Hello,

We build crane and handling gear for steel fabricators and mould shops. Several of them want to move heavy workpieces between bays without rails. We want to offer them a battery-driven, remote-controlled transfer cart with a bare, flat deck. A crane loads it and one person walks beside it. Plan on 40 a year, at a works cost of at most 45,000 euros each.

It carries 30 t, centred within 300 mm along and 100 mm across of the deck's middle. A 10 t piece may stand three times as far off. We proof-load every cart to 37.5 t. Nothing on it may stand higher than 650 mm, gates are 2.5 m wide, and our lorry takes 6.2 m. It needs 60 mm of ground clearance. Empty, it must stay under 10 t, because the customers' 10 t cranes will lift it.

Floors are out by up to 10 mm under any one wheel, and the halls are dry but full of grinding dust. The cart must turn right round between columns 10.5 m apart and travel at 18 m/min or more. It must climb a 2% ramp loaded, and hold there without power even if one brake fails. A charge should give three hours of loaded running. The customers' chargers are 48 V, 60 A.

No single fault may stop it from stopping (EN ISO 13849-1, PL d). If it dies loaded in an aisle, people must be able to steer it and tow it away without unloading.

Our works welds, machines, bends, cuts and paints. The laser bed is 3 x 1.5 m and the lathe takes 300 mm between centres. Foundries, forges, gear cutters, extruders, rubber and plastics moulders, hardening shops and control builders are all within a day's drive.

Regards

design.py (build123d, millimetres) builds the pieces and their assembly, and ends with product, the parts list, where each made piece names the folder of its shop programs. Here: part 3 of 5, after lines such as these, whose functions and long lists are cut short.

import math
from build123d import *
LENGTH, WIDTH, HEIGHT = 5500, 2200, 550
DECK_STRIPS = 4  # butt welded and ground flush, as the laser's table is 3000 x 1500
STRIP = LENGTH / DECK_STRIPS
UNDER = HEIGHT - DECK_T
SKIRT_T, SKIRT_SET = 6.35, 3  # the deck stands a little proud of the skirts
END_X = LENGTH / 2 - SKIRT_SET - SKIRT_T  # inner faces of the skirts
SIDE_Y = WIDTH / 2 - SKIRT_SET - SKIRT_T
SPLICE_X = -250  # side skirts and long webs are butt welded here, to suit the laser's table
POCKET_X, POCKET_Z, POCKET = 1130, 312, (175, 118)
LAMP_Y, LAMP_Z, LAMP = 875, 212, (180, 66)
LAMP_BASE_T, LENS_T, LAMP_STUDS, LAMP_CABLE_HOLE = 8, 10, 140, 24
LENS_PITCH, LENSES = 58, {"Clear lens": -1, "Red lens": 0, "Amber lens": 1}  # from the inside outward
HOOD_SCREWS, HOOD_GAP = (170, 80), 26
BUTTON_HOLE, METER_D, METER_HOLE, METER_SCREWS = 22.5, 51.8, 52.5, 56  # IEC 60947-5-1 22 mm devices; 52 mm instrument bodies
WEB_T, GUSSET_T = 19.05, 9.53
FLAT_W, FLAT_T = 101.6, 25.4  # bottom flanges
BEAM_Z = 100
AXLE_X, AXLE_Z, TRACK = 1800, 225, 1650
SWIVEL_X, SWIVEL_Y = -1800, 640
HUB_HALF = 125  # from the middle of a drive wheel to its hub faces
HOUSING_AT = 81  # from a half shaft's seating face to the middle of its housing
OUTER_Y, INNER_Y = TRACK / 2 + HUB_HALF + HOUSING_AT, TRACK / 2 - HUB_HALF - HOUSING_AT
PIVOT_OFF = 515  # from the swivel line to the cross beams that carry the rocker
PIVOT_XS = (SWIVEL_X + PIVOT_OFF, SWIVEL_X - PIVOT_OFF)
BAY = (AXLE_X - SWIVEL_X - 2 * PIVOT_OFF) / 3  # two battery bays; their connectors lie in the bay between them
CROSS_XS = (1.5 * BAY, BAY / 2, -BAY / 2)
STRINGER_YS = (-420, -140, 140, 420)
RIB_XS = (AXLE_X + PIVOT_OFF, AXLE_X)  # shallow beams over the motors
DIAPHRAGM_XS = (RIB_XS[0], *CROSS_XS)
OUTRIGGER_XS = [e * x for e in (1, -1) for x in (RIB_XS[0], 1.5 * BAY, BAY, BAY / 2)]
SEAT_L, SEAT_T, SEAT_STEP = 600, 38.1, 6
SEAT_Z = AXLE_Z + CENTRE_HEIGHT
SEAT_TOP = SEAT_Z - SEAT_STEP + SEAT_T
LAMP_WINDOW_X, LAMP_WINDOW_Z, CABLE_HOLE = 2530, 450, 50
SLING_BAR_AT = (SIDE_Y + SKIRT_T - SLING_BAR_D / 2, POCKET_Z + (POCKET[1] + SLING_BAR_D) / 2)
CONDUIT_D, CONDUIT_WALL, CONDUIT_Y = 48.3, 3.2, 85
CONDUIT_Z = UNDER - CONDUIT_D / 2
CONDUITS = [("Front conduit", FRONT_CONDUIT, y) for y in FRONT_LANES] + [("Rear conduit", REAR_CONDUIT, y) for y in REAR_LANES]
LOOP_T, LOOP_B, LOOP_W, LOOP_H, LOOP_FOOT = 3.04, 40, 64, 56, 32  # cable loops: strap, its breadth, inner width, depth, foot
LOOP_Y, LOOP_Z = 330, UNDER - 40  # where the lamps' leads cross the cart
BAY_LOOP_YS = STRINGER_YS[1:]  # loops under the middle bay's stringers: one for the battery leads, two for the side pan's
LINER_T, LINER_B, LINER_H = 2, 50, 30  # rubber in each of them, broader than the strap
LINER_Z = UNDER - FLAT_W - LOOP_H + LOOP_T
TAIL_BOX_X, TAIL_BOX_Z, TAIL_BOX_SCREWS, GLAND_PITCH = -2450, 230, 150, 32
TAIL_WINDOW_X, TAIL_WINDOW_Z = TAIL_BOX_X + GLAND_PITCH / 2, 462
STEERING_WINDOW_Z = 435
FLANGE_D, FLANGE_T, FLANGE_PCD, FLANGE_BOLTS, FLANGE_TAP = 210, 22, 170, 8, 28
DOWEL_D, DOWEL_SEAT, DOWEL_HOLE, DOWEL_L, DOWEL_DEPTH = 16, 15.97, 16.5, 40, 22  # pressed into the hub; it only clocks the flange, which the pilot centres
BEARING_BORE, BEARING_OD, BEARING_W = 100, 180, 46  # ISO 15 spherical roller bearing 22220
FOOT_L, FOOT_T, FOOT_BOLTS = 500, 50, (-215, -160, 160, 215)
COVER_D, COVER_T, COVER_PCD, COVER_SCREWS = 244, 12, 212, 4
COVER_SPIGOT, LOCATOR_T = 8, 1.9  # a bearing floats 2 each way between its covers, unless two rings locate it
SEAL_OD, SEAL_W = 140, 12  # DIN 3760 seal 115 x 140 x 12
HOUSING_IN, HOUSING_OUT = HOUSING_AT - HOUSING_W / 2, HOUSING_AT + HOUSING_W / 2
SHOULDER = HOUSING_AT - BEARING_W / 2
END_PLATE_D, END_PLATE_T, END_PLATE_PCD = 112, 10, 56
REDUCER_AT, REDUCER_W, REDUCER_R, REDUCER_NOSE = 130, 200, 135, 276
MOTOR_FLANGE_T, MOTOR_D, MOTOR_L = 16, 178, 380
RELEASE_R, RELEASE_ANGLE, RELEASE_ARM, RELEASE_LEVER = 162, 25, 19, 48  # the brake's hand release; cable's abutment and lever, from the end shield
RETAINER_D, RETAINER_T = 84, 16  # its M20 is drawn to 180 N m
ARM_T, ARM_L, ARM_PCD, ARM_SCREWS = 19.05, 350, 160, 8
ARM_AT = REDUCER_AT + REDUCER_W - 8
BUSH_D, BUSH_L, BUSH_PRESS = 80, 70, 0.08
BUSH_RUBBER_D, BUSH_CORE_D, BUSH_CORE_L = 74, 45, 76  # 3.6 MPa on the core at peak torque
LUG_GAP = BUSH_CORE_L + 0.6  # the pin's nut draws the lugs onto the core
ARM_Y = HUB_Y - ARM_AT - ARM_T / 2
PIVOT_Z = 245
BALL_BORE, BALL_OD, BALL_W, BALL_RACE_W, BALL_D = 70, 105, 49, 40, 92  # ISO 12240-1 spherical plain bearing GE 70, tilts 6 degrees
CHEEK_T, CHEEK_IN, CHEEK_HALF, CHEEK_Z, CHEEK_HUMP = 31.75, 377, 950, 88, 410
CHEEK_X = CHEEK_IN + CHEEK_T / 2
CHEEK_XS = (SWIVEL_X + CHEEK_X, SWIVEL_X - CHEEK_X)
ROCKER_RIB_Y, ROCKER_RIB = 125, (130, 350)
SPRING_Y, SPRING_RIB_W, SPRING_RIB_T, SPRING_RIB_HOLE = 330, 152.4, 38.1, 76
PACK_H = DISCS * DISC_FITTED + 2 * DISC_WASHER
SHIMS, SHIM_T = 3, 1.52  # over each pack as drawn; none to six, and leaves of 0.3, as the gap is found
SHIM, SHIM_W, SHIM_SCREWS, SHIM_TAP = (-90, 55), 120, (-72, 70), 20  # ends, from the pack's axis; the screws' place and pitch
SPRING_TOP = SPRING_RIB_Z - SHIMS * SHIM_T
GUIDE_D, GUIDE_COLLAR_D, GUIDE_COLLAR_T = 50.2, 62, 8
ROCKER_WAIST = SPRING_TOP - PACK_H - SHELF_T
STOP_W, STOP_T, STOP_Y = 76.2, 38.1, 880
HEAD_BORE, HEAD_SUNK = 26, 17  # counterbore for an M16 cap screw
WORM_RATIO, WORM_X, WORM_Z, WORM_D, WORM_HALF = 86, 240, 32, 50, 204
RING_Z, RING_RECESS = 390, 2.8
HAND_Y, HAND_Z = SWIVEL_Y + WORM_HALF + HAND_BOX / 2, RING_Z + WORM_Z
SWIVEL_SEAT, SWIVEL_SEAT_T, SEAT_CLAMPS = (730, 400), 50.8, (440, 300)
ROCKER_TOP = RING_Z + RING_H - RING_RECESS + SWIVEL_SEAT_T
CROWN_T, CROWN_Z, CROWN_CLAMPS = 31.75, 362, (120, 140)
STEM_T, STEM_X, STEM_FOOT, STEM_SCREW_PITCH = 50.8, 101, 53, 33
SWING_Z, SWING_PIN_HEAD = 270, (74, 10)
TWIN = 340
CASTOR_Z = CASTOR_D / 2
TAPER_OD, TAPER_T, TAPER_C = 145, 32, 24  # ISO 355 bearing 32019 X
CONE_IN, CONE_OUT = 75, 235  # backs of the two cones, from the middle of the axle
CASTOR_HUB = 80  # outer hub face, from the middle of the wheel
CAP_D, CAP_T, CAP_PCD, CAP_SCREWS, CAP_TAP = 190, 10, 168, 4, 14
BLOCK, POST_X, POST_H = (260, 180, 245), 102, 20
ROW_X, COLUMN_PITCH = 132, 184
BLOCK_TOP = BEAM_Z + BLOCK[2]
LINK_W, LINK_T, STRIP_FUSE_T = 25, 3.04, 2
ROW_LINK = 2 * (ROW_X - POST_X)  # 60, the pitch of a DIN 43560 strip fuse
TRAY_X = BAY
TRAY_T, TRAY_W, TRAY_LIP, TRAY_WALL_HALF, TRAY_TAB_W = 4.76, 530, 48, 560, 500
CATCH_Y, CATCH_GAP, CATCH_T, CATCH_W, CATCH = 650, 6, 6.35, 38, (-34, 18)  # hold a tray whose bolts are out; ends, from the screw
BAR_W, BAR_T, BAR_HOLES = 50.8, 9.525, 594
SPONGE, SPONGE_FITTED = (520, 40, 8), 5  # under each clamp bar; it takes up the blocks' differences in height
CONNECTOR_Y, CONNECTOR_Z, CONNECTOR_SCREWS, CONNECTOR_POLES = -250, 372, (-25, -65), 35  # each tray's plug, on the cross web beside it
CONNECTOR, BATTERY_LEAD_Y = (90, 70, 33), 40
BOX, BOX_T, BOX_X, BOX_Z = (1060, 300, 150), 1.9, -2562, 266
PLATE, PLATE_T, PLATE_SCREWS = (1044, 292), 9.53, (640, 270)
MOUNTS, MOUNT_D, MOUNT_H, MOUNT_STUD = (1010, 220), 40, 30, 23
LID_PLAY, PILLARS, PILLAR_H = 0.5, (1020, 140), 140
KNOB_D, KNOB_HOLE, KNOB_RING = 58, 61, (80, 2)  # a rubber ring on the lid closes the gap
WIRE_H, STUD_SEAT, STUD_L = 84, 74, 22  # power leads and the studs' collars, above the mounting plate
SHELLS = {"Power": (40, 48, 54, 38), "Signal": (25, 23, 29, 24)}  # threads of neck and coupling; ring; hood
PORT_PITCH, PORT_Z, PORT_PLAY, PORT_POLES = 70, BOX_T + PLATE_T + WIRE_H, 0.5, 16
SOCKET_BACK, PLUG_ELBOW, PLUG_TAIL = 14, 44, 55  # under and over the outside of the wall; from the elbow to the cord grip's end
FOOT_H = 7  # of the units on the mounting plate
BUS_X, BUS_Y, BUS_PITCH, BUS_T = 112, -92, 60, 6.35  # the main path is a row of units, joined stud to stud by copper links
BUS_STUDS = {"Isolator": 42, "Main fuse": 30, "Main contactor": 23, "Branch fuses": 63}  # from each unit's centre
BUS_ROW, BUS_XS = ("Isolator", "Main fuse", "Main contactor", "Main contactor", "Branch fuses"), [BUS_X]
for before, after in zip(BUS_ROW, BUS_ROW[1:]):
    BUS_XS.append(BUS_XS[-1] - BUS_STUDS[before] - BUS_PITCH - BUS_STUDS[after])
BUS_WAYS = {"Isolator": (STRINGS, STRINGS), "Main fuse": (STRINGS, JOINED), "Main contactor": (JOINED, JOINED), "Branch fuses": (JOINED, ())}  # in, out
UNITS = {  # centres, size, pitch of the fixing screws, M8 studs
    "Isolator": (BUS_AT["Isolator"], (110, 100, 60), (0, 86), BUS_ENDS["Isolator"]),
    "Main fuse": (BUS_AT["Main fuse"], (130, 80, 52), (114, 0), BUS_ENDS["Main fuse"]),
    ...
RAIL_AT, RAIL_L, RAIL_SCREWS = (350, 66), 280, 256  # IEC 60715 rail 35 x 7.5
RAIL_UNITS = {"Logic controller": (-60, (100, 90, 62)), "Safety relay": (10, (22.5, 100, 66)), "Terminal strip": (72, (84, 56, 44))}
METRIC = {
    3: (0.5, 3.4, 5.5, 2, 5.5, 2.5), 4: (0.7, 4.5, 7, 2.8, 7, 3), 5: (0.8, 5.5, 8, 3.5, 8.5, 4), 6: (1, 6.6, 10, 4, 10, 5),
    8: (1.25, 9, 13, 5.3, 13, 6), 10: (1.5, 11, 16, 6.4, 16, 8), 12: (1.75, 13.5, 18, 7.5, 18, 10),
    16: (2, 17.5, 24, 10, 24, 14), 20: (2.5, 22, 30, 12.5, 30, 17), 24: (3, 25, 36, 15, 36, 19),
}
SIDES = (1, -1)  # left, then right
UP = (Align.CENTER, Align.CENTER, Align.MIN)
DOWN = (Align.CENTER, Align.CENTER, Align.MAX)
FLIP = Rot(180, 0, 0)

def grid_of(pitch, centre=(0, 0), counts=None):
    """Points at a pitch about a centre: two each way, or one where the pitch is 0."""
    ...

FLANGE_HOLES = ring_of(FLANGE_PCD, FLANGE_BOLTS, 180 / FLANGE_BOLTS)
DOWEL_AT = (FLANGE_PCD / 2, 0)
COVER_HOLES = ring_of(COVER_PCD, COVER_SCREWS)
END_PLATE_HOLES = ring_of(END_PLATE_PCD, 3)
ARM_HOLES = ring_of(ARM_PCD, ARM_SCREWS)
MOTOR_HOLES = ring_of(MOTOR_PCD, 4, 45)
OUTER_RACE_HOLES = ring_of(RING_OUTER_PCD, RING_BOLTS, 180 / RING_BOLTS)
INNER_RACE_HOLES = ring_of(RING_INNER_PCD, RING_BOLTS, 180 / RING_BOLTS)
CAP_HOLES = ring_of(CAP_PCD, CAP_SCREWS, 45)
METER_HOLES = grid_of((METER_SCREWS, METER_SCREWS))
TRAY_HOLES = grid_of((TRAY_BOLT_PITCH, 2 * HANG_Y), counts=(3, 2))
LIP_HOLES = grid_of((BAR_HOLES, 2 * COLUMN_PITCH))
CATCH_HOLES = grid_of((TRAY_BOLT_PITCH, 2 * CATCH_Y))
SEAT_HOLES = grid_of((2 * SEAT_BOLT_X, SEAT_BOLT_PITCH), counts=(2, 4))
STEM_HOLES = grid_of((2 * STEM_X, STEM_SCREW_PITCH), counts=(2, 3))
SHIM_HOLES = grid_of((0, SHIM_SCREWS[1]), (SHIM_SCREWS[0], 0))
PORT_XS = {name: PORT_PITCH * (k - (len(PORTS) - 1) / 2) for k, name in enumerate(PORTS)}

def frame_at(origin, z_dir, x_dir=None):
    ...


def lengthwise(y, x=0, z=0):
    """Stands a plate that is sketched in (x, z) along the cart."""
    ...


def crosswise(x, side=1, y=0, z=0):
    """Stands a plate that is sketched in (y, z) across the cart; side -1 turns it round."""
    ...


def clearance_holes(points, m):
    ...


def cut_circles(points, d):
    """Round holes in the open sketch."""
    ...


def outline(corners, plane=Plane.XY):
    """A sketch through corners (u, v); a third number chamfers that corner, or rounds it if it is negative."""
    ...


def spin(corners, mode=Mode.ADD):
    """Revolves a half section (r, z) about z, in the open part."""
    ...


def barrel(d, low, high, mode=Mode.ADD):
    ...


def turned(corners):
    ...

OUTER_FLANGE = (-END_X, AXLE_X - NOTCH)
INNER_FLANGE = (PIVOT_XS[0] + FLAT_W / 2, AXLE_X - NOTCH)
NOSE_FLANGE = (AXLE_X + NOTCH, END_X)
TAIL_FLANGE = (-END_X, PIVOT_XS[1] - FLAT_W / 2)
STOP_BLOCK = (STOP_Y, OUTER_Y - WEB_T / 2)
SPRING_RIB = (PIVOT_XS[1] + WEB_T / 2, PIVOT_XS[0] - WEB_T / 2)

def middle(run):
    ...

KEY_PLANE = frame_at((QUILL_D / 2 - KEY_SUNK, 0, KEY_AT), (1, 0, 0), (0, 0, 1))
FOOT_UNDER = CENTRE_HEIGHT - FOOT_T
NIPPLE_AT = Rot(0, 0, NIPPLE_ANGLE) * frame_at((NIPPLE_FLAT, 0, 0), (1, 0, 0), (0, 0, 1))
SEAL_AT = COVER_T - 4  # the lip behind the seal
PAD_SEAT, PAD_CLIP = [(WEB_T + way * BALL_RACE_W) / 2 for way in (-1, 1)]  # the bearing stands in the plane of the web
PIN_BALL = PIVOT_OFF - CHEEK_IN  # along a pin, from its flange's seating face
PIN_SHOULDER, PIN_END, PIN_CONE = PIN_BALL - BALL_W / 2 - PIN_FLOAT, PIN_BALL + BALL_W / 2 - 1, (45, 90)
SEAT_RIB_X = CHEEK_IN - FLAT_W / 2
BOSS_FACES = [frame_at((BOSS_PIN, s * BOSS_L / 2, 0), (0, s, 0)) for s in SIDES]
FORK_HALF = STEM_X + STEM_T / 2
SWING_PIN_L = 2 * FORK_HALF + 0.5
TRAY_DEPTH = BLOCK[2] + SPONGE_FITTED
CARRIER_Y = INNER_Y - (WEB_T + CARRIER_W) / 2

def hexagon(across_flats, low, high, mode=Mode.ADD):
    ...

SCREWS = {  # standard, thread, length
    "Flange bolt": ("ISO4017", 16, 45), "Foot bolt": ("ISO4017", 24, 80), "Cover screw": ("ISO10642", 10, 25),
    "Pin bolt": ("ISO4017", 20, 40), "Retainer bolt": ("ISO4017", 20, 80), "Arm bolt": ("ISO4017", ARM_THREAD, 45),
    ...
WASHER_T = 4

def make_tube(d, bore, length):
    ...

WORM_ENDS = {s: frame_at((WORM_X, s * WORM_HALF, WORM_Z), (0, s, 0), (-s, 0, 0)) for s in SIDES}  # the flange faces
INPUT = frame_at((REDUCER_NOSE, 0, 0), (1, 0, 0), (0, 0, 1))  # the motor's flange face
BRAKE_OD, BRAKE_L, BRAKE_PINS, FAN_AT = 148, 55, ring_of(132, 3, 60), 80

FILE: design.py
def make_brake_coil():
    with BuildPart() as coil:
        barrel(BRAKE_OD, 18.3, BRAKE_L)
        with Locations(*BRAKE_PINS):
            Cylinder(5.5, 19, align=UP)
        Hole(21.5)
        with Locations((BRAKE_OD / 2 - 2, 0, RELEASE_ARM)):  # the release cable's abutment
            Box(RELEASE_R + 12 - BRAKE_OD / 2, 14, 6, align=(Align.MIN, Align.CENTER, Align.MIN))
        with Locations(frame_at((BRAKE_OD / 2 - 2, 0, RELEASE_LEVER), (1, 0, 0))):
            Cylinder(5, RELEASE_R + 10 - BRAKE_OD / 2, align=UP)
        with Locations((RELEASE_R, 0, RELEASE_ARM)):  # its inner wire
            Cylinder(1.5, RELEASE_LEVER - RELEASE_ARM, align=UP)
    return coil.part


def make_encoder():
    return turned([(12.6, BRAKE_L), (32, BRAKE_L), (32, BRAKE_L + 22, 2), (12.6, BRAKE_L + 22)])


def make_motor_fan():
    with BuildPart() as fan:
        barrel(40, 0, 20)
        barrel(120, 0, 2)
        with PolarLocations(47, 10):
            Box(62, 2.5, 20, align=UP)
        Hole(12.5)
    return fan.part


def make_fan_cowl():
    r = MOTOR_D / 2
    with BuildPart() as cowl:
        spin([(r - 1.5, -20), (r, -20), (r, 110, -12), (0, 110), (0, 108.5), (r - 1.5, 108.5, -10.5)])
        with Locations((0, 0, 110)), PolarLocations(51, 18):
            Box(48, 7.5, 6, mode=Mode.SUBTRACT)
        with Locations((r, 0, 36)):
            Box(12, 18, 40, mode=Mode.SUBTRACT)
    return cowl.part


# ================================================================ bought: lamps and switchgear
def lamp_face(inset=0):
    with BuildSketch() as face:
        RectangleRounded(LAMP[0] - 2 * inset, LAMP[1] - 2 * inset, 10 - inset)
    return face.sketch


def make_lamp_base():
    with BuildPart() as base:
        extrude(lamp_face(), amount=LAMP_BASE_T)
        with GridLocations(LAMP_STUDS, 0, 2, 1):
            Cylinder(3, 16, align=DOWN)
        barrel(16, -14, 0)  # the lead's gland
    return base.part


def make_lamp_lens(place):
    """One of the three ribbed lenses: -1, 0 or 1 along the lamp."""
    with BuildPart() as lens:
        extrude(lamp_face(2), amount=LENS_T)
        fillet(lens.edges().group_by(Axis.Z)[-1], 3)
        with Locations((place * LENS_PITCH, 0, 0)):
            with Locations((place * 2, 0, 0)):
                Box(LENS_PITCH - 0.6 + 4 * abs(place), LAMP[1], LENS_T, align=UP, mode=Mode.INTERSECT)
            with Locations((0, 0, LENS_T)), GridLocations(14, 24, 3, 2):
                Box(9, 18, 1.6, mode=Mode.SUBTRACT)
    return lens.part


NECK_D, NECK_PITCH, NECK_L = 22, 1.5, 16
BEACON_NECK = 26


def make_beacon():
    with BuildPart() as beacon:
        with BuildSketch():
            RectangleRounded(150, 84, 20)
        extrude(amount=HOOD_GAP - 2)
        fillet(beacon.edges().group_by(Axis.Z)[-1], 5)
        barrel(NECK_D, -BEACON_NECK, 0)
    return beacon.part


def make_neck_nut():
    with BuildPart() as nut:
        hexagon(27, 0, 5)
        Hole(NECK_D / 2)
    return nut.part


def panel_device(head):
    """A head (half section, from the panel outward) on the threaded 22 mm neck."""
    return turned([(0, -NECK_L), (NECK_D / 2, -NECK_L), (NECK_D / 2, 0), *head])


def make_stop_button():
    return panel_device([(14.75, 0), (14.75, 11, -1.2), (9, 11), (9, 20), (20, 20, -1.5), (20, 39, -9.5), (0, 39)])


def make_reset_button():
    return panel_device([(15, 0), (15, 11, 1.5), (11.5, 11), (11.5, 9), (0, 9)])


def make_key_switch():
    with BuildPart() as switch:
        add(panel_device([(15, 0), (15, 9, 1.5), (9.5, 9), (9.5, 10), (0, 10)]))
        with BuildSketch(Plane.YZ):
            with Locations((0, 16)):
                Rectangle(8, 14)
            with Locations((0, 31)):
                RectangleRounded(24, 20, 7)
        extrude(amount=1, both=True)
    return switch.part


RELEASE_DEEP = 60


def make_release_knob():
    """Screwed in, it opens its switch, and then pulls a brake's release lever through a Bowden cable."""
    with BuildPart() as knob:
        add(panel_device([(15, 0), (15, 8, 1), (9, 8), (9, 20), (31, 20, -4), (31, 38, -6), (0, 38)]))
        barrel(16, -RELEASE_DEEP, 0)
        with Locations((0, 0, 20)), PolarLocations(36, 6):
            Cylinder(11, 18, align=UP, mode=Mode.SUBTRACT)
    return knob.part


CONTACTS_DEEP = 45


def make_contact_block():
    """Screws onto a device's neck behind the panel; z = 0 bears on the panel."""
    with BuildPart() as block:
        barrel(29, 0, 16)
        with Locations((0, 0, 16)), GridLocations(10, 0, 2, 1):
            Box(9.7, 38, CONTACTS_DEEP - 16, align=UP)
        barrel(NECK_D, 0, 14, Mode.SUBTRACT)
        with Locations((0, 0, CONTACTS_DEEP)), GridLocations(10, 28, 2, 2):
            Cylinder(3, 6, mode=Mode.SUBTRACT)
    return block.part


RELEASE_CONTACTS = 15


def make_release_switch():
    """A collar like the contact block's, with one contact on each side of the release's spindle."""
    with BuildPart() as switch:
        barrel(29, 0, 16)
        with Locations((0, 0, 16)):
            Box(2 * RELEASE_CONTACTS + 12, 38, CONTACTS_DEEP - 16, align=UP)
        barrel(NECK_D, 0, 14, Mode.SUBTRACT)
        Hole(8.2)
        with Locations((0, 0, CONTACTS_DEEP)), GridLocations(2 * RELEASE_CONTACTS, 28, 2, 2):
            Cylinder(3, 6, mode=Mode.SUBTRACT)
    return switch.part


PENDANT_D, PENDANT_THREAD = 24, (5, 16)  # M24 x 1: from, to


def make_pendant_socket():
    return panel_device([(15, 0), (15, 3), (PENDANT_D / 2, 3), (PENDANT_D / 2, PENDANT_THREAD[1]), (9, PENDANT_THREAD[1]), (9, 5), (0, 5)])


def make_bridging_plug():
    """Closes both channels of the stop circuit while no pendant is plugged in."""
    start, end = PENDANT_THREAD
    return turned([(0, start), (8.9, start, 0.5), (8.9, end), (PENDANT_D / 2, end), (PENDANT_D / 2, start), (15, start, 1), (15, 24, 1), (11, 24), (11, 36, -3), (0, 36)])


def make_aerial():
    return panel_device([(24, 0), (22, 20, -8), (0, 20)])


GAUGE_DEEP = 40


def make_gauge():
    return turned([(0, -GAUGE_DEEP), (METER_D / 2, -GAUGE_DEEP), (METER_D / 2, 0), (29.5, 0), (29.5, 5, 1.5), (24, 5), (24, 3), (0, 3)])


def make_gauge_ring():
    return make_tube(62, METER_D, 10)


METER_FLANGE_T, METER_BACK, METER_DEEP, METER_STUDS = 5, 44, 62, 28


def make_charging_socket():
    """Square flange in front, round body and two power studs behind."""
    with BuildPart() as socket:
        with BuildSketch():
            RectangleRounded(70, 70, 7)
            cut_circles(METER_HOLES, METRIC[5][1])
        extrude(amount=METER_FLANGE_T)
        barrel(METER_D, -METER_BACK, 0)
        with GridLocations(METER_STUDS, 0, 2, 1):
            Cylinder(5, METER_DEEP, align=DOWN)
        barrel(56, METER_FLANGE_T, 24)
        with Locations((0, 0, 24)), GridLocations(22, 0, 2, 1):
            Cylinder(7, 30, mode=Mode.SUBTRACT)
    return socket.part


HORN_STUD = 32


def make_horn():
    return turned([(0, -HORN_STUD), (4, -HORN_STUD), (4, 0), (26, 0), (26, 24), (46, 30), (46, 42, 2), (30, 42), (30, 47, 2), (0, 47)])


def screwed_unit(size, pitch, m=5):
    """A case on a foot plate with fixing holes, in the open part."""
    Box(size[0], size[1], FOOT_H, align=UP)
    clearance_holes(grid_of(pitch), m)
    along_x = pitch[0] > 0
    with BuildSketch() as case:
        RectangleRounded(size[0] - 30 * along_x, size[1] - 32 * (not along_x), 4)
    extrude(case.sketch, amount=size[2])


def make_unit(name):
    _, size, pitch, studs = UNITS[name]
    with BuildPart() as unit:
        screwed_unit(size, pitch)
        for stud in studs:
            with Locations((*stud, size[2])):
                Cylinder(9, STUD_SEAT - size[2], align=UP)
                Cylinder(4, STUD_SEAT + STUD_L - size[2], align=UP)
    return unit.part


def knob_shaft(play=0):
    return [(0, 44 - play), (17 + play, 44 - play), (17 + play, 52 + play), (12 + play, 52 + play), (12 + play, PILLAR_H - 12), (0, PILLAR_H - 12)]


SHROUD = (26, 68, 40)


def make_isolator():
    """A shroud covers its two input studs, the only ones that stay live when it is off."""
    with BuildPart() as body:
        add(make_unit("Isolator"))
        with BuildSketch(Plane.XY.offset(UNITS["Isolator"][1][2])), Locations((BUS_STUDS["Isolator"], 0)):
            RectangleRounded(*SHROUD[:2], 4)
        extrude(amount=SHROUD[2])
        spin(knob_shaft(0.03), Mode.SUBTRACT)
    return body.part


def make_isolator_knob():
    """Stands out through the lid."""
    with BuildPart() as knob:
        spin(knob_shaft())
        barrel(KNOB_D, PILLAR_H - 12, PILLAR_H + 10)
        with Locations((0, 0, PILLAR_H + 10)):
            Box(50, 18, 20, align=UP)
        fillet(knob.edges().group_by(Axis.Z)[-1], 5)
    return knob.part


TAIL_BOX = (TAIL_BOX_SCREWS + 16, 110, 60)


def make_tail_box():
    with BuildPart() as box:
        screwed_unit(TAIL_BOX, (TAIL_BOX_SCREWS, 0), 6)
        with Locations(frame_at((0, TAIL_BOX[1] / 2, TAIL_BOX[2] / 2), (0, 1, 0), (1, 0, 0))), GridLocations(GLAND_PITCH, 0, 4, 1):
            Cylinder(12, 20, align=UP)  # glands
    return box.part


RAIL_H = 7.5


def make_rail():
    half = [(13.5, 0), (13.5, RAIL_H - 1), (17.5, RAIL_H - 1), (17.5, RAIL_H), (12.5, RAIL_H), (12.5, 1)]
    with BuildPart() as rail:
        extrude(outline(half + [(-y, z) for y, z in reversed(half)], Plane.YZ), amount=RAIL_L / 2, both=True)
        clearance_holes(grid_of((RAIL_SCREWS, 0)), 5)
    return rail.part


def make_rail_unit(name):
    """z = 0 is the plate; the foot's two hooks snap under the rail's flanges."""
    length, width, height = RAIL_UNITS[name][1]
    half = [(16.9, RAIL_H - 1), (17.6, RAIL_H - 4), (width / 2, RAIL_H - 4), (width / 2, height - 14), (width / 2 - 14, height - 14), (width / 2 - 14, height)]
    foot = [(-17.6, RAIL_H - 1), (-17.6, RAIL_H), (17.6, RAIL_H), (17.6, RAIL_H - 1)]
    with BuildPart() as unit:
        extrude(outline(half + [(-y, z) for y, z in reversed(half)] + foot, Plane.YZ), amount=length / 2, both=True)
    return unit.part


def make_conduit_bush():
    """Keeps the cables off the pipe's cut edge."""
    bore = CONDUIT_D / 2 - CONDUIT_WALL
    return turned([(bore - 2, -16), (bore, -16, 1), (bore, 0), (CONDUIT_D / 2 - 0.5, 0), (CONDUIT_D / 2 - 0.5, 4, -1.5), (bore - 2, 4, -2.5)])


def make_grommet():
    """Its groove takes a web; z = 0 is the middle."""
    half = [(CABLE_HOLE / 2, WEB_T / 2), (CABLE_HOLE / 2 + 2, WEB_T / 2), (CABLE_HOLE / 2 + 2, WEB_T / 2 + 4, -2), (CABLE_HOLE / 2 - 6, WEB_T / 2 + 4, -3)]
    return turned(half + [(r, -z, *rest) for r, z, *rest in reversed(half)])


def make_loop_liner():
    """Keeps the leads off a cable loop's cut edges; it lies on z = 0."""
    w = LOOP_W / 2
    half = [(w, 0, -LOOP_T), (w, LINER_H), (w - LINER_T, LINER_H), (w - LINER_T, LINER_T, LINER_T - LOOP_T)]
    with BuildPart() as liner:
        extrude(outline(half + [(-x, *rest) for x, *rest in reversed(half)], Plane.XZ), amount=LINER_B / 2, both=True)
    return liner.part


COUPLING = (8, 18)  # the thread between socket and plug: from, to

def make_socket(shell):
    """z = 0 is the outside of the box; its coded insert is not drawn."""
    neck, coupling, ring, _ = (d / 2 for d in SHELLS[shell])
    with BuildPart() as socket:
        spin([(0, -SOCKET_BACK), (neck - 3, -SOCKET_BACK), (neck - 3, -10), (neck, -10), (neck, 0), (ring + 1, 0), (ring + 1, 5, 0.5),
              (coupling, 5), (coupling, COUPLING[1], 0.5), (0, COUPLING[1])])
    return socket.part


def make_plug(shell):
    """Coupling ring, angled hood and cord grip, where they sit on the socket; the lead leaves along x."""
    (_, coupling, ring, hood), (start, end) = (d / 2 for d in SHELLS[shell]), COUPLING
    with BuildPart() as plug:
        spin([(coupling, start), (ring, start, 1), (ring, 24, 1), (hood, 24), (hood, PLUG_ELBOW + hood, -4), (0, PLUG_ELBOW + hood), (0, end), (coupling, end)])
        with Locations(frame_at((0, 0, PLUG_ELBOW), (1, 0, 0))):
            Cylinder(hood - 2, PLUG_TAIL, align=UP)
    return plug.part


def make_socket_nut(shell):
    neck = SHELLS[shell][0]
    with BuildPart() as nut:
        hexagon(neck + 6, 0, 6)
        Hole(neck / 2)
    return nut.part


CONNECTOR_NOSE, CONNECTOR_TAIL = 16, 70


def connector_nose(mode, grip=0):
    """A cut corner keys it one way round; x = 0 is the socket's mouth."""
    half = 29 + grip
    extrude(outline([(-half, 5), (half, 5), (half, 28, 9), (-half, 28)], Plane.YZ), amount=-CONNECTOR_NOSE, mode=mode)


def make_battery_socket():
    with BuildPart() as socket:
        Box(*CONNECTOR, align=(Align.MAX, Align.CENTER, Align.MIN))
        fillet(socket.edges().filter_by(Axis.X), 3)
        connector_nose(Mode.SUBTRACT)
        clearance_holes([(x, 0) for x in CONNECTOR_SCREWS], 6)
    return socket.part


def make_battery_plug():
    with BuildPart() as plug:
        with Locations((0, 0, 1)):
            Box(CONNECTOR_TAIL, CONNECTOR[1], CONNECTOR[2] - 2, align=(Align.MIN, Align.CENTER, Align.MIN))
        fillet(plug.edges().filter_by(Axis.X), 3)
        connector_nose(Mode.ADD, 0.03)
    return plug.part


def make_battery_block():
    """The thicker post, at +x, is plus."""
    length, width, height = BLOCK
    with BuildPart() as block:
        Box(length - 4, width - 4, height - 28, align=UP)
        fillet(block.edges().filter_by(Axis.Z) + block.edges().group_by(Axis.Z)[0], 6)
        with BuildSketch(Plane.XY.offset(height - 28)):
            RectangleRounded(length, width, 8)
        extrude(amount=28)
        with Locations((0, 0, height)):
            with GridLocations(42, 0, 3, 1):
                Cylinder(13, 4, align=UP)  # valves of the three cells
            for x, d in ((POST_X, 26), (-POST_X, 22)):
                with Locations((x, 0, 0)):
                    Cylinder(d / 2, POST_H, align=UP)
        with Locations(*[(s * POST_X, 0, height + POST_H) for s in SIDES]):
            Cylinder(4, 16, align=DOWN, mode=Mode.SUBTRACT)
    return block.part


def make_sponge_strip():
    """At its free thickness, under z = 0."""
    with BuildPart() as strip:
        Box(*SPONGE, align=DOWN)
    return strip.part


def make_string_fuse():
    with BuildPart() as fuse:
        with BuildSketch():
            RectangleRounded(ROW_LINK + 22, 22, 3)
            cut_circles(grid_of((ROW_LINK, 0)), METRIC[8][1])
        extrude(amount=STRIP_FUSE_T)
        with Locations((0, 0, STRIP_FUSE_T / 2)):
            Box(30, 24, 10)
    return fuse.part


LUG_REACH, LUG_AXIS = 48, 7.5


def make_cable_lug():
    with BuildPart() as lug:
        with BuildSketch():
            with Locations((6, 0)):
                RectangleRounded(36, 22, 5)
            cut_circles([(0, 0)], METRIC[8][1])
        extrude(amount=LINK_T)
        with Locations(frame_at((18, 0, LUG_AXIS), (1, 0, 0))):
            Cylinder(LUG_AXIS - 0.3, LUG_REACH - 18, align=UP)
    return lug.part


# ================================================================ how it goes together
PLACES, BODIES, JOINS = {}, {"frame": []}, []
BELOW, ABOVE = Vector(0, 0, -HEIGHT - 150), Vector(0, 0, HEIGHT)
SIDE_NAMES, END_NAMES = {1: "left", -1: "right"}, {1: "front", -1: "rear"}


def fit(name, *places, body="frame"):
    """Places copies of a piece, and gives their names."""
    known = PLACES.setdefault(name, [])
    copies = [f"{name}-{len(known) + k + 1}" for k in range(len(places))]
    known.extend(places)
    BODIES.setdefault(body, []).extend(copies)
    return copies


def placed(piece, name):
    return [place * piece for place in PLACES[name]]


def join(how, copies, others):
    JOINS.extend([a, b, how] for a in copies for b in others)


def out_of(place, distance):
    return place.z_axis.direction * distance


def put(copies, *moves):
    """A step of the order; the moves lead from the copies' place outward."""
    if len(moves) > 1:
        return {"put": copies, "path": [list(move) for move in moves]}
    return {"put": copies, "from": list(moves[0].normalized()), "travel": moves[0].length} if moves else {"put": copies}


def sub_assembly(name, steps, *moves):
    """Built aside, then put in."""
    return [{"group": name, "steps": steps}, put(["@" + name], *moves)]


def screw_in(name, face, points=((0, 0),), body="frame", travel=250, then=None):
    """Screws that bear on a face; then is the way on, where they are not yet clear."""
    copies = fit(name, *[face * Pos(*p) for p in points], body=body)
    return put(copies, out_of(face, SCREWS[name][2] + 50), then) if then else put(copies, out_of(face, travel))


def frame_steps():
    """The weldment is built on its deck, from the middle outward."""
    centres = [STRIP * (k + 0.5) - LENGTH / 2 for k in range(DECK_STRIPS)]
    deck = fit("Rear deck plate", Pos(centres[0], 0, UNDER)) + fit("Deck plate", *[Pos(x, 0, UNDER) for x in centres[1:]])
    steps = [put(deck[:1])]
    for before, plate in zip(deck, deck[1:]):
        join("weld", [plate], [before])
        steps.append(put([plate], ABOVE))

    def over(start, end=None):
        return [plate for plate, x in zip(deck, centres) if start < x + STRIP / 2 and (end or start) > x - STRIP / 2]

    def weld_in(name, place, to, move=BELOW):
        copy = fit(name, place)
        join("weld", copy, to)
        steps.append(put(copy, move))
        return copy

    conduits = [(weld_in(name, Pos(middle(run), y, CONDUIT_Z), over(*run)), run, y) for name, run, y in CONDUITS]
    for s in SIDES:
        weld_in("Cable loop", Pos(LAMP_WINDOW_X, s * LOOP_Y, UNDER), over(LAMP_WINDOW_X))
    cross = {x: weld_in("Cross web", crosswise(x), over(x)) for x in CROSS_XS}
    cross |= {x: weld_in("Rib web", crosswise(x), over(x)) for x in RIB_XS}
    front_pivot, rear_pivot = [weld_in("Pivot web", crosswise(x), over(x)) for x in PIVOT_XS]
    bulkheads, bay_loops = [cross[x] for x in CROSS_XS] + [front_pivot], {}
    for k, x in enumerate((BAY, 0, -BAY)):
        for y in STRINGER_YS:
            stringer = weld_in("Deck stringer", lengthwise(y + FLAT_T / 2, x, UNDER - FLAT_W / 2), over(x - BAY / 2, x + BAY / 2) + bulkheads[k] + bulkheads[k + 1])
            if x == 0 and y in BAY_LOOP_YS:
                bay_loops[y] = weld_in("Cable loop", Pos(x, y, UNDER - FLAT_W), stringer)
    fore_webs = [web for x in cross if x > SPLICE_X for web in cross[x]]
    across = Rot(0, 0, 90)
    fronts, rears, edges, outer_flanges, inner_flanges, tail_flanges = [], [], {}, [], [], []
    for s in SIDES:
        outward = Vector(0, s * 300, 0)
        inner = weld_in("Front web", lengthwise(s * INNER_Y), over(SPLICE_X, END_X) + fore_webs)
        inner_rear = weld_in("Inner rear web", lengthwise(s * INNER_Y), over(PIVOT_XS[0], SPLICE_X) + inner + cross[CROSS_XS[2]] + front_pivot)
        tail = weld_in("Tail web", lengthwise(s * INNER_Y), deck[:1] + rear_pivot)
        weld_in("Spring rib", Pos(SWIVEL_X, s * SPRING_Y, UNDER) * FLIP, over(*SPRING_RIB) + front_pivot + rear_pivot)
        weld_in("Box carrier", CARRIERS[s], tail)
        fore, aft, lugs = [], front_pivot + rear_pivot, {}
        for x in CHEEK_XS:
            aft += weld_in("Stop block", Pos(x, s * middle(STOP_BLOCK), UNDER - STOP_T) * across, over(x))
        for name, x in [("Diaphragm", x) for x in DIAPHRAGM_XS] + [("Lifting lug", e * POCKET_X) for e in SIDES]:
            lugs[x] = weld_in(name, crosswise(x, s), over(x) + (inner if x > SPLICE_X else inner_rear))
            (fore if x > SPLICE_X else aft).extend(lugs[x])
        outer = weld_in("Front web", lengthwise(s * OUTER_Y), over(SPLICE_X, END_X) + fore, outward)
        outer_rear = weld_in("Outer rear web", lengthwise(s * OUTER_Y), over(-END_X, SPLICE_X) + outer + aft, outward)
        for web, y in ((inner, s * INNER_Y), (outer, s * OUTER_Y)):
            weld_in("Bearing seat", Pos(AXLE_X, y, SEAT_Z - SEAT_STEP), web)
            nose_flange = weld_in("Nose flange", Pos(middle(NOSE_FLANGE), y, BEAM_Z), web)
        for e in SIDES:
            weld_in("Torque lug", lengthwise(s * ARM_Y + e * (LUG_GAP + WEB_T) / 2, AXLE_X - ARM_L, AXLE_Z), cross[CROSS_XS[0]])
        outer_flanges += weld_in("Outer flange", Pos(middle(OUTER_FLANGE), s * OUTER_Y, BEAM_Z), outer + outer_rear)
        lie = Pos(middle(INNER_FLANGE), s * INNER_Y, BEAM_Z) * (Pos() if s > 0 else Pos(0, 0, FLAT_T) * FLIP)
        inner_flanges += weld_in("Inner flange", lie, inner + inner_rear)
        tail_flanges += weld_in("Tail flange", Pos(middle(TAIL_FLANGE), s * INNER_Y, BEAM_Z), tail)
        bars = {e: weld_in("Sling bar", Pos(e * POCKET_X, s * SLING_BAR_AT[0], SLING_BAR_AT[1]), lugs[e * POCKET_X], outward) for e in SIDES}
        fronts += inner + outer
        rears += tail + outer_rear
        edges[s] = bars, outer_flanges[-1:], nose_flange
    for x, web, flanges in zip(PIVOT_XS, (front_pivot, rear_pivot), (inner_flanges, tail_flanges)):
        weld_in("Pivot flange", Pos(x, 0, BEAM_Z) * across, web + outer_flanges + flanges)
    for x in CROSS_XS:
        weld_in("Cross flange", Pos(x, 0, BEAM_Z) * across, cross[x] + inner_flanges)
    for x in RIB_XS:
        weld_in("Cross flange", Pos(x, 0, SEAT_TOP - FLAT_T) * across, cross[x])

    def hang_skirt(title, name, place, behind, to, move, band=None):
        """Its band, and what lies behind a skirt, are welded to it on the bench. Its back and the web's face are primed before it goes on."""
        plates, parts = fit(name, place), {part: fit(part, *places) for part, places in behind.items()}
        join("weld", plates, sum(parts.values(), []))
        if band:
            plates += fit(band, place)
            join("weld", plates[1:], plates[:1] + parts["Outrigger"])
        join("weld", plates[-1:], to)
        steps.extend(sub_assembly(title, [put(plates[:1]), *[put([top], ABOVE) for top in plates[1:]], put(sum(parts.values(), []), -move)], move))
        return plates, parts

    for s, (bars, outer_flange, nose_flange) in edges.items():
        place, outward, spliced = lengthwise(s * (SIDE_Y + SKIRT_T / 2)), Vector(0, s * 300, 0), []
        for e, name, ends in ((1, SIDE_NAMES[s].title() + " skirt", fronts), (-1, "Rear side skirt", rears)):
            xs = [x for x in OUTRIGGER_XS if e * x > 0]
            behind = {"Outrigger": [crosswise(x, s) for x in xs]} | ({"Side pan": [SIDE_PAN_AT]} if name == "Left skirt" else {})
            plates, parts = hang_skirt(f"{SIDE_NAMES[s]} {END_NAMES[e]} skirt", name, place, behind, over(*sorted((SPLICE_X, e * END_X))) + bars[e], outward,
                                       END_NAMES[e].title() + " band")
            for plate, before in zip(plates, spliced):
                join("weld", [plate], [before])
            for x, rib in zip(xs, parts["Outrigger"]):
                join("weld", [rib], nose_flange if x > AXLE_X else outer_flange)
            ends += plates
            spliced = plates
    weld_in("Front skirt", crosswise(END_X + SKIRT_T / 2), deck[-1:] + fronts, Vector(300, 0, 0))
    pans = {"Rear pan": [REAR_PAN_AT], "Stop pan": [*STOP_PANS.values(), *RELEASE_PANS.values()]}
    hang_skirt("rear skirt", "Rear skirt", crosswise(-END_X - SKIRT_T / 2), pans, deck[:1] + rears, Vector(-300, 0, 0))
    for pipe, run, y in conduits:  # after painting
        for x, way in zip(run, (-1, 1)):
            bush = fit("Conduit bush", frame_at((x, y, CONDUIT_Z), (way, 0, 0)))
            join("press", bush, pipe)
            steps.append(put(bush, Vector(way * 60, 0, 0), BELOW))
    for y, loop in bay_loops.items():
        liner = fit("Loop liner", Pos(0, y, LINER_Z))
        join("glue", liner, loop)
        steps.append(put(liner, Vector(0, 0, 5), Vector(0, 60, 0), BELOW))
    for s in SIDES:
        grommets = fit("Grommet", lengthwise(s * INNER_Y, LAMP_WINDOW_X, LAMP_WINDOW_Z), lengthwise(s * INNER_Y, TAIL_WINDOW_X, TAIL_WINDOW_Z))
        steps.append(put(grommets, Vector(0, -s * 120, 0), BELOW))
    steps.append(put(fit("Grommet", crosswise(PIVOT_XS[1], z=STEERING_WINDOW_Z)), Vector(-120, 0, 0), BELOW))
    return steps


def seal_cover_steps(name, place):
    """A cover with its seal pressed in, and its screws."""
    cover, seal = fit("Seal cover", place), fit("Shaft seal", place * Pos(0, 0, SEAL_AT) * FLIP)
    join("press", seal, cover)
    return [*sub_assembly(name, [put(cover), put(seal, out_of(place, -60))], out_of(place, 300)),
            screw_in("Cover screw", place * Pos(0, 0, COVER_T), COVER_HOLES)]


def half_shaft_steps(name, end, upright, hub, body, located=False, driven=False):
    """A half shaft on its hub, with bearing and housing; end is the hub's face, upright the housing's place."""
    def locator(z):
        return [put(fit("Locating ring", end * Pos(0, 0, z)), away)] if located else []

    away = out_of(end, 450)
    dowel = fit("Dowel", end * Pos(*DOWEL_AT, -DOWEL_L / 2), body=body)
    shaft = fit("Drive shaft" if driven else "Stub shaft", end, body=body)
    seat = end * Pos(0, 0, HOUSING_AT)
    inner_ring = fit("Roller bearing inner ring", seat, body=body)
    join("press", dowel, hub)
    join("press", inner_ring, shaft)
    housing = [put(fit("Bearing housing", upright)), put(fit("Grease nipple", upright * NIPPLE_AT), out_of(upright * NIPPLE_AT, 200)),
               *seal_cover_steps(name + " inner cover", end * Pos(0, 0, HOUSING_IN) * FLIP), *locator(SHOULDER - LOCATOR_T),
               put(fit("Roller bearing outer ring", seat) + inner_ring, away)]
    steps = [put(dowel, away), put(shaft, away), screw_in("Flange bolt", end * Pos(0, 0, FLANGE_T), FLANGE_HOLES, body, 450),
             *sub_assembly(name + " housing", housing, away), *locator(SHOULDER + BEARING_W)]
    behind, outside = end * Pos(0, 0, SHOULDER + BEARING_W), end * Pos(0, 0, HOUSING_OUT)
    if driven:
        return steps + [put(fit("Seal sleeve", behind, body=body), away), *seal_cover_steps(name + " outer cover", outside)]
    return steps + [put(fit("End plate", behind, body=body), away), screw_in("Cover screw", behind * Pos(0, 0, END_PLATE_T), END_PLATE_HOLES, body),
                    put(fit("End cover", outside), away), screw_in("Cover screw", outside * Pos(0, 0, COVER_T), COVER_HOLES)]


def foot_steps(upright):
    """Bolts a housing up to its seat."""
    face = upright * frame_at((0, FOOT_UNDER, 0), (0, -1, 0), (1, 0, 0))
    points = [(x, 0) for x in FOOT_BOLTS]
    return [put(fit("Foot washer", *[face * Pos(*p) for p in points]), BELOW), screw_in("Foot bolt", face * Pos(0, 0, WASHER_T), points, travel=500)]


def wheel_steps(kind, place, body):
    core, tread = fit(kind + " core", place, body=body), fit(kind + " tread", place, body=body)
    join("overmould", tread, core)
    return core, [put(core), put(tread) | {"in_place": "poured"}]


def drive_steps(s):
    """One drive unit: wheel, half shafts, housings, reducer, torque arm and brake motor."""
    side = SIDE_NAMES[s]
    wheel, rotor = side + " wheel", side + " rotor"
    outer, inner = [frame_at((AXLE_X, s * (TRACK / 2 + e * HUB_HALF), AXLE_Z), (0, s * e, 0), (1, 0, 0)) for e in SIDES]
    uprights = [lengthwise(s * y, AXLE_X, AXLE_Z) for y in (OUTER_Y, INNER_Y)]
    core, steps = wheel_steps("Drive", lengthwise(s * TRACK / 2, AXLE_X, AXLE_Z), wheel)
    steps += half_shaft_steps(side + " outer", outer, uprights[0], core, wheel, located=True)
    steps += half_shaft_steps(side + " inner", inner, uprights[1], core, wheel, driven=True)
    gearbox, arm = inner * Pos(0, 0, REDUCER_AT + REDUCER_W / 2), inner * Pos(0, 0, ARM_AT)
    motor, cap = gearbox * INPUT, inner * Pos(0, 0, REDUCER_AT + REDUCER_W)
    tail, eye = motor * Pos(0, 0, MOTOR_L), arm * Pos(-ARM_L, 0, ARM_T / 2)
    away = out_of(inner, 450)
    release = tail * Rot(0, 0, -s * RELEASE_ANGLE)
    torque_arm, boss, sleeve = fit("Torque arm", arm), fit("Torque boss", eye), fit("Bush sleeve", eye * Pos(0, 0, -BUSH_L / 2))
    bush = sleeve + fit("Bush rubber", eye * Pos(0, 0, -BUSH_L / 2)) + fit("Bush core", eye * Pos(0, 0, -BUSH_CORE_L / 2))
    join("weld", boss, torque_arm)
    join("press", sleeve, boss)
    steps += [
        put(fit("Shaft key", inner * KEY_PLANE, body=wheel), Vector(400, 0, 0)),
        put(fit("Reducer case", gearbox) + fit("Reducer output", gearbox, body=wheel) + fit("Reducer input", motor, body=rotor), away),
        put(fit("Retainer", cap, body=wheel), away), screw_in("Retainer bolt", cap * Pos(0, 0, RETAINER_T), body=wheel),
        *sub_assembly(side + " torque arm", [put(torque_arm), put(boss, away), put(bush, away)], away),
        screw_in("Arm bolt", arm * Pos(0, 0, ARM_T), ARM_HOLES),
        put(fit("Motor stator", motor) + fit("Motor rotor", motor, body=rotor) + fit("Brake disc", tail, body=rotor) + fit("Brake plate", release)
            + fit("Brake coil", release) + fit("Encoder", tail) + fit("Motor fan", tail * Pos(0, 0, FAN_AT), body=rotor) + fit("Fan cowl", release), out_of(motor, 200)),
        screw_in("Motor screw", motor * Pos(0, 0, MOTOR_FLANGE_T), MOTOR_HOLES, travel=550),
    ]
    grip = Pos(0, 0, LUG_GAP / 2 + WEB_T)
    nut = eye * FLIP * grip
    return [*sub_assembly(side + " drive unit", steps, BELOW), *foot_steps(uprights[0]), *foot_steps(uprights[1]),
            screw_in("Torque pin", eye * grip, then=BELOW), put(fit("Torque pin nut", nut), out_of(nut, 40), BELOW)]


def castor_wheel_steps(body, axle, side):
    """side has its z along the axle, from the middle out to this wheel."""
    core, steps = wheel_steps("Castor", side * Pos(0, 0, TWIN / 2), body)
    away, end, cap = out_of(side, 300), side * Pos(0, 0, CONE_OUT), side * Pos(0, 0, TWIN / 2 + CASTOR_HUB)
    bearings = []
    for place in (side * Pos(0, 0, CONE_IN + TAPER_T) * FLIP, side * Pos(0, 0, CONE_OUT - TAPER_T)):
        cup = fit("Taper bearing cup", place, body=body)
        join("press", cup, core)
        bearings.append(cup + fit("Taper bearing cone", place, body=axle))
    seal = fit("Hub seal", side * Pos(0, 0, CONE_IN - SEAL_W - 1), body=body)
    join("press", seal, core)
    return [put(fit("Axle spacer", side * Pos(0, 0, FLAT_W / 2), body=axle), away),
            *sub_assembly(body, steps + [put(bearings[0], -away), put(seal, -away)], away), put(bearings[1], away),
            put(fit("End plate", end, body=axle), away), screw_in("Cover screw", end * Pos(0, 0, END_PLATE_T), END_PLATE_HOLES, axle),
            put(fit("Hub cap", cap, body=body), away), screw_in("Cap bolt", cap * Pos(0, 0, CAP_T), CAP_HOLES, body),
            put(fit("Grease nipple", cap * Pos(0, 0, CAP_T), body=body), away)]


def slewing_drive(s):
    """Its worm lies behind the swivel."""
    return Pos(SWIVEL_X, s * SWIVEL_Y, RING_Z) * Rot(0, 0, 180)


GEARMOTORS = {s: slewing_drive(s) * WORM_ENDS[s] for s in SIDES}  # they point to the middle of the cart
HAND_GEARS = {s: frame_at((SWIVEL_X - WORM_X, s * HAND_Y, HAND_Z), (-1, 0, 0), (0, -s, 0)) for s in SIDES}


def castor_steps(s):
    """One steered castor with its drive, bolted on from below so that it comes off without the rocker."""
    side, at, ring = SIDE_NAMES[s], Pos(SWIVEL_X, s * SWIVEL_Y, 0), slewing_drive(s)
    fork, axle = side + " castor", side + " axle"
    seat, line = at * Pos(0, 0, ROCKER_TOP - SWIVEL_SEAT_T), at * frame_at((0, 0, CASTOR_Z), (0, 1, 0), (0, 0, 1))
    head = at * frame_at((FORK_HALF, 0, SWING_Z), (-1, 0, 0))
    crown = [put(fit("Castor crown", at * Pos(0, 0, CROWN_Z), body=fork)),
             put(fit("Castor stem", *[at * frame_at((e * STEM_X, 0, SWING_Z), (1, 0, 0), (0, 0, 1)) for e in SIDES], body=fork), BELOW),
             screw_in("Inner race screw", at * Pos(0, 0, CROWN_Z + CROWN_T), STEM_HOLES, fork)]
    boss, rod = fit("Axle boss", line, body=axle), fit("Castor axle", line, body=axle)
    bushes = fit("Swing bush", *[line * face for face in BOSS_FACES], body=axle)
    join("press", bushes + rod, boss)
    block = [put(boss), put(rod, out_of(line, 400)), *[put([bush], out_of(line * face, 100)) for bush, face in zip(bushes, BOSS_FACES)]]
    drive = (fit("Slewing inner ring", ring, body="rocker") + fit("Slewing outer ring", ring, body=fork)
             + fit("Steering motor", GEARMOTORS[s], body="rocker") + fit("Steering worm", GEARMOTORS[s], body=side + " worm")
             + fit("Hand gear case", HAND_GEARS[s], body="rocker") + fit("Hand shaft", HAND_GEARS[s], body=side + " hand shaft"))
    steps = [put(fit("Swivel seat", seat, body="rocker")), put(drive, BELOW),
             screw_in("Inner race screw", seat * Pos(0, 0, SWIVEL_SEAT_T - HEAD_SUNK), INNER_RACE_HOLES, "rocker"),
             *sub_assembly(side + " fork", crown, BELOW), screw_in("Outer race bolt", at * Pos(0, 0, CROWN_Z + HEAD_SUNK) * FLIP, OUTER_RACE_HOLES, fork),
             *sub_assembly(axle, block, BELOW), put(fit("Swing pin", head, body=fork), out_of(head, -500)),
             put(fit("Retainer", head * Pos(0, 0, SWING_PIN_L), body=fork), out_of(head, 300)),
             screw_in("Pin bolt", head * Pos(0, 0, SWING_PIN_L + RETAINER_T), body=fork)]
    for k, way in enumerate((line * FLIP, line), 1):
        steps += castor_wheel_steps(f"{fork} wheel {k}", axle, way)
    return [*sub_assembly(fork, steps, BELOW), screw_in("Flange bolt", seat * FLIP, SEAT_HOLES, "rocker", 550)]


def pivot_steps(e):
    """A pad with its bearing goes onto the frame, and the pin into it from inside the rocker. The rear bearing locates the rocker."""
    place, pin = crosswise(SWIVEL_X + e * (PIVOT_OFF + WEB_T / 2), -e, z=PIVOT_Z), crosswise(SWIVEL_X + e * CHEEK_IN, e, z=PIVOT_Z)
    centre, end, inward = pin * Pos(0, 0, PIN_BALL), pin * Pos(0, 0, PIN_BALL + BALL_W / 2), out_of(place, 150)
    pad, race, clip = fit("Pivot pad", place), fit("Pivot race", centre), fit("Pivot circlip", place * Pos(0, 0, PAD_CLIP))
    join("press", race, pad)
    join("snap", clip, pad)
    bench = [put(pad), put(race + fit("Pivot ball", centre, body="rocker"), inward), put(clip, inward)]
    steps = [*sub_assembly(END_NAMES[e] + " frame pad", bench, out_of(place, -100), BELOW),
             screw_in("Flange bolt", place * FLIP * Pos(0, 0, FLANGE_T), FLANGE_HOLES, then=BELOW)]
    trunnion, way_in = fit("Pivot pin", pin, body="rocker"), (out_of(pin, -PIN_END - 20), BELOW)
    if e > 0:
        steps.append(put(trunnion, *way_in))
    else:
        spacer = fit("Pivot spacer", pin * Pos(0, 0, PIN_SHOULDER), body="rocker")
        steps += sub_assembly("rear pin", [put(trunnion), put(spacer, out_of(pin, 100))], *way_in)
    steps.append(screw_in("Flange bolt", pin * FLIP * Pos(0, 0, FLANGE_T), FLANGE_HOLES, "rocker", then=BELOW))
    if e < 0:
        steps += [put(fit("Retainer", end, body="rocker"), out_of(end, 60), BELOW), screw_in("Pin bolt", end * Pos(0, 0, RETAINER_T), body="rocker", then=BELOW)]
    return steps


def shim_steps():
    """Each pack's gap to its rib is measured and filled from between the cheeks, so that neither play nor force is left at level."""
    steps = []
    for s in SIDES:
        for e, x in zip(SIDES, CHEEK_XS):
            seat = Pos(x, s * SPRING_Y, SPRING_TOP) * Rot(0, 0, 90 - e * 90)
            way_in = Vector(-e * CHEEK_X, 0, 0), Vector(0, -s * SHIM_W, 0), BELOW
            steps += [*[put(fit("Spring shim", seat * Pos(0, 0, k * SHIM_T)), *way_in) for k in range(SHIMS)],
                      screw_in("Shim bolt", seat * FLIP, SHIM_HOLES, travel=550)]
    return steps


SPRING_FEET = [(x, s * SPRING_Y, SPRING_TOP - PACK_H) for s in SIDES for x in CHEEK_XS]


def rocker_steps():
    """The welded rocker with its springs and castors is lifted between the pivot webs, pinned from inside, and shimmed."""
    body = "rocker"
    cheeks = fit("Rocker cheek", *[crosswise(x) for x in CHEEK_XS], body=body)
    ribs = fit("Rocker rib", *[lengthwise(s * ROCKER_RIB_Y, SWIVEL_X) for s in SIDES], body=body)
    join("weld", ribs, cheeks)
    steps = [put(cheeks[:1]), put(ribs, ABOVE), put(cheeks[1:], ABOVE)]
    for e, cheek, x in zip(SIDES, cheeks, CHEEK_XS):
        ledges = fit("Seat rib", *[Pos(SWIVEL_X + e * SEAT_RIB_X, s * SWIVEL_Y, ROCKER_TOP - FLAT_T) * Rot(0, 0, e * 90) for s in SIDES], body=body)
        shelves = fit("Spring shelf", *[Pos(x, s * SPRING_Y, ROCKER_WAIST) for s in SIDES], body=body)
        join("weld", ledges + shelves, [cheek])
        steps.append(put(ledges + shelves, ABOVE))
    feet = [Pos(*foot) for foot in SPRING_FEET]
    steps += [put(fit("Spring pack", *feet, body=body), ABOVE), put(fit("Guide sleeve", *feet, body=body), ABOVE),
              screw_in("Guide screw", Pos(0, 0, SPRING_TOP + GUIDE_COLLAR_T - HEAD_SUNK), [foot[:2] for foot in SPRING_FEET], body), *castor_steps(1), *castor_steps(-1)]
    return [*sub_assembly("rocker unit", steps, BELOW), *pivot_steps(-1), *pivot_steps(1), *shim_steps()]


POST_TOP = BLOCK_TOP + POST_H
INNER_POST, OUTER_POST, LUG_SPLAY = ROW_X - POST_X, ROW_X + POST_X, 20


def battery_lug(e, pole):
    """The lug on a string's end post; e is the tray, front or rear, and pole is 1 for plus."""
    return Pos(e * (TRAY_X - INNER_POST), pole * COLUMN_PITCH / 2, POST_TOP) * Rot(0, 0, 90 + e * (90 + pole * LUG_SPLAY))


def battery_steps(e):
    """One tray with its string of eight blocks in series; a fuse against a dead short in its leads links the two rows at one end.

    The shrink tubing over links, lugs and clamp bars is not drawn."""
    at = Pos(e * TRAY_X, 0, BEAM_Z)
    columns = [(1.5 - k) * COLUMN_PITCH for k in range(4)]
    tray = fit("Battery tray", at)
    stops = fit("Tray stop", *[at * Rot(0, 0, turn) * Pos(0, columns[0] + BLOCK[1] / 2 - 1, 0) for turn in (0, 180)])
    join("weld", stops, tray)
    blocks = [at * Pos(row * ROW_X, y, 0) * Rot(0, 0, 180 * (k + (e > 0))) for row in SIDES for k, y in enumerate(columns)]
    posts = at * Pos(0, 0, POST_TOP - BEAM_Z)
    links = [(row * OUTER_POST, s * COLUMN_PITCH) for row in SIDES for s in SIDES] + [(e * INNER_POST, 0)]
    fused = grid_of((ROW_LINK, 0), (0, columns[0]))
    bolts = [(row * x, y) for row in SIDES for x in (INNER_POST, OUTER_POST) for y in columns]
    heads = [posts * Pos(*p, STRIP_FUSE_T if p in fused else LINK_T) for p in bolts]
    post_bolts, caps = fit("Post bolt", *heads), fit("Post cap", *heads)
    for cap, bolt in zip(caps, post_bolts):
        join("press", [cap], [bolt])
    name = END_NAMES[e]
    steps = [put(tray), put(stops, ABOVE), put(fit("Battery block", *blocks), ABOVE)]
    for s, side in SIDE_NAMES.items():
        bar, sponge = [fit(piece, at * Pos(0, s * COLUMN_PITCH, TRAY_DEPTH)) for piece in ("Clamp bar", "Sponge strip")]
        join("glue", sponge, bar)
        steps += sub_assembly(f"{name} {side} clamp", [put(bar), put(sponge, BELOW)], ABOVE)
    steps += [screw_in("Clamp bolt", at * Pos(0, 0, TRAY_DEPTH + BAR_T), LIP_HOLES),
              put(fit("Lock nut", *[at * Pos(*p, TRAY_DEPTH - TRAY_T) * FLIP for p in LIP_HOLES]), BELOW),
              put(fit("Plus sleeve", *[block * Pos(POST_X, 0, BLOCK[2]) for block in blocks])
                  + fit("Minus sleeve", *[block * Pos(-POST_X, 0, BLOCK[2]) for block in blocks]), ABOVE),
              put(fit("Long link", *[posts * Pos(*p) * Rot(0, 0, 90) for p in links])
                  + fit("Short link", posts * Pos(0, columns[-1])) + fit("String fuse", posts * Pos(0, columns[0]))
                  + fit("Cable lug", *[battery_lug(e, pole) for pole in SIDES]), ABOVE),
              put(post_bolts, ABOVE), put(caps, ABOVE)]
    under = at * FLIP
    catches = [under * Pos(x, y, CATCH_GAP) * Rot(0, 0, 0 if y > 0 else 180) for x, y in CATCH_HOLES]
    return [*sub_assembly(name + " battery", steps, BELOW),
            put(fit("Catch spacer", *[under * Pos(*p) for p in CATCH_HOLES]), BELOW), put(fit("Tray catch", *catches), BELOW),
            screw_in("Cover screw", under * Pos(0, 0, CATCH_GAP + CATCH_T), CATCH_HOLES),
            screw_in("Tray bolt", under * Pos(0, 0, TRAY_T), TRAY_HOLES)]


BOX_AT = crosswise(BOX_X, -1, z=BOX_Z)
PLATE_AT = BOX_AT * Pos(0, 0, BOX_T + PLATE_T)
PORTS_AT = {name: BOX_AT * frame_at((x, BOX[1] / 2 + BOX_T, PORT_Z), (0, 1, 0), (0, 0, -1)) for name, x in PORT_XS.items()}
CARRIERS = {s: frame_at((BOX_X + MOUNT_H, s * CARRIER_Y, BOX_Z), (1, 0, 0), (0, 0, -s)) for s in SIDES}

CONNECTORS = {e: frame_at((e * (BAY - WEB_T) / 2, CONNECTOR_Y, CONNECTOR_Z), (-e, 0, 0), (0, 1, 0)) for e in SIDES}
BUS_LINKS = [(x - BUS_STUDS[name] - BUS_PITCH / 2, BUS_Y + y) for name, x in zip(BUS_ROW, BUS_XS) for y in BUS_WAYS[name][1]]
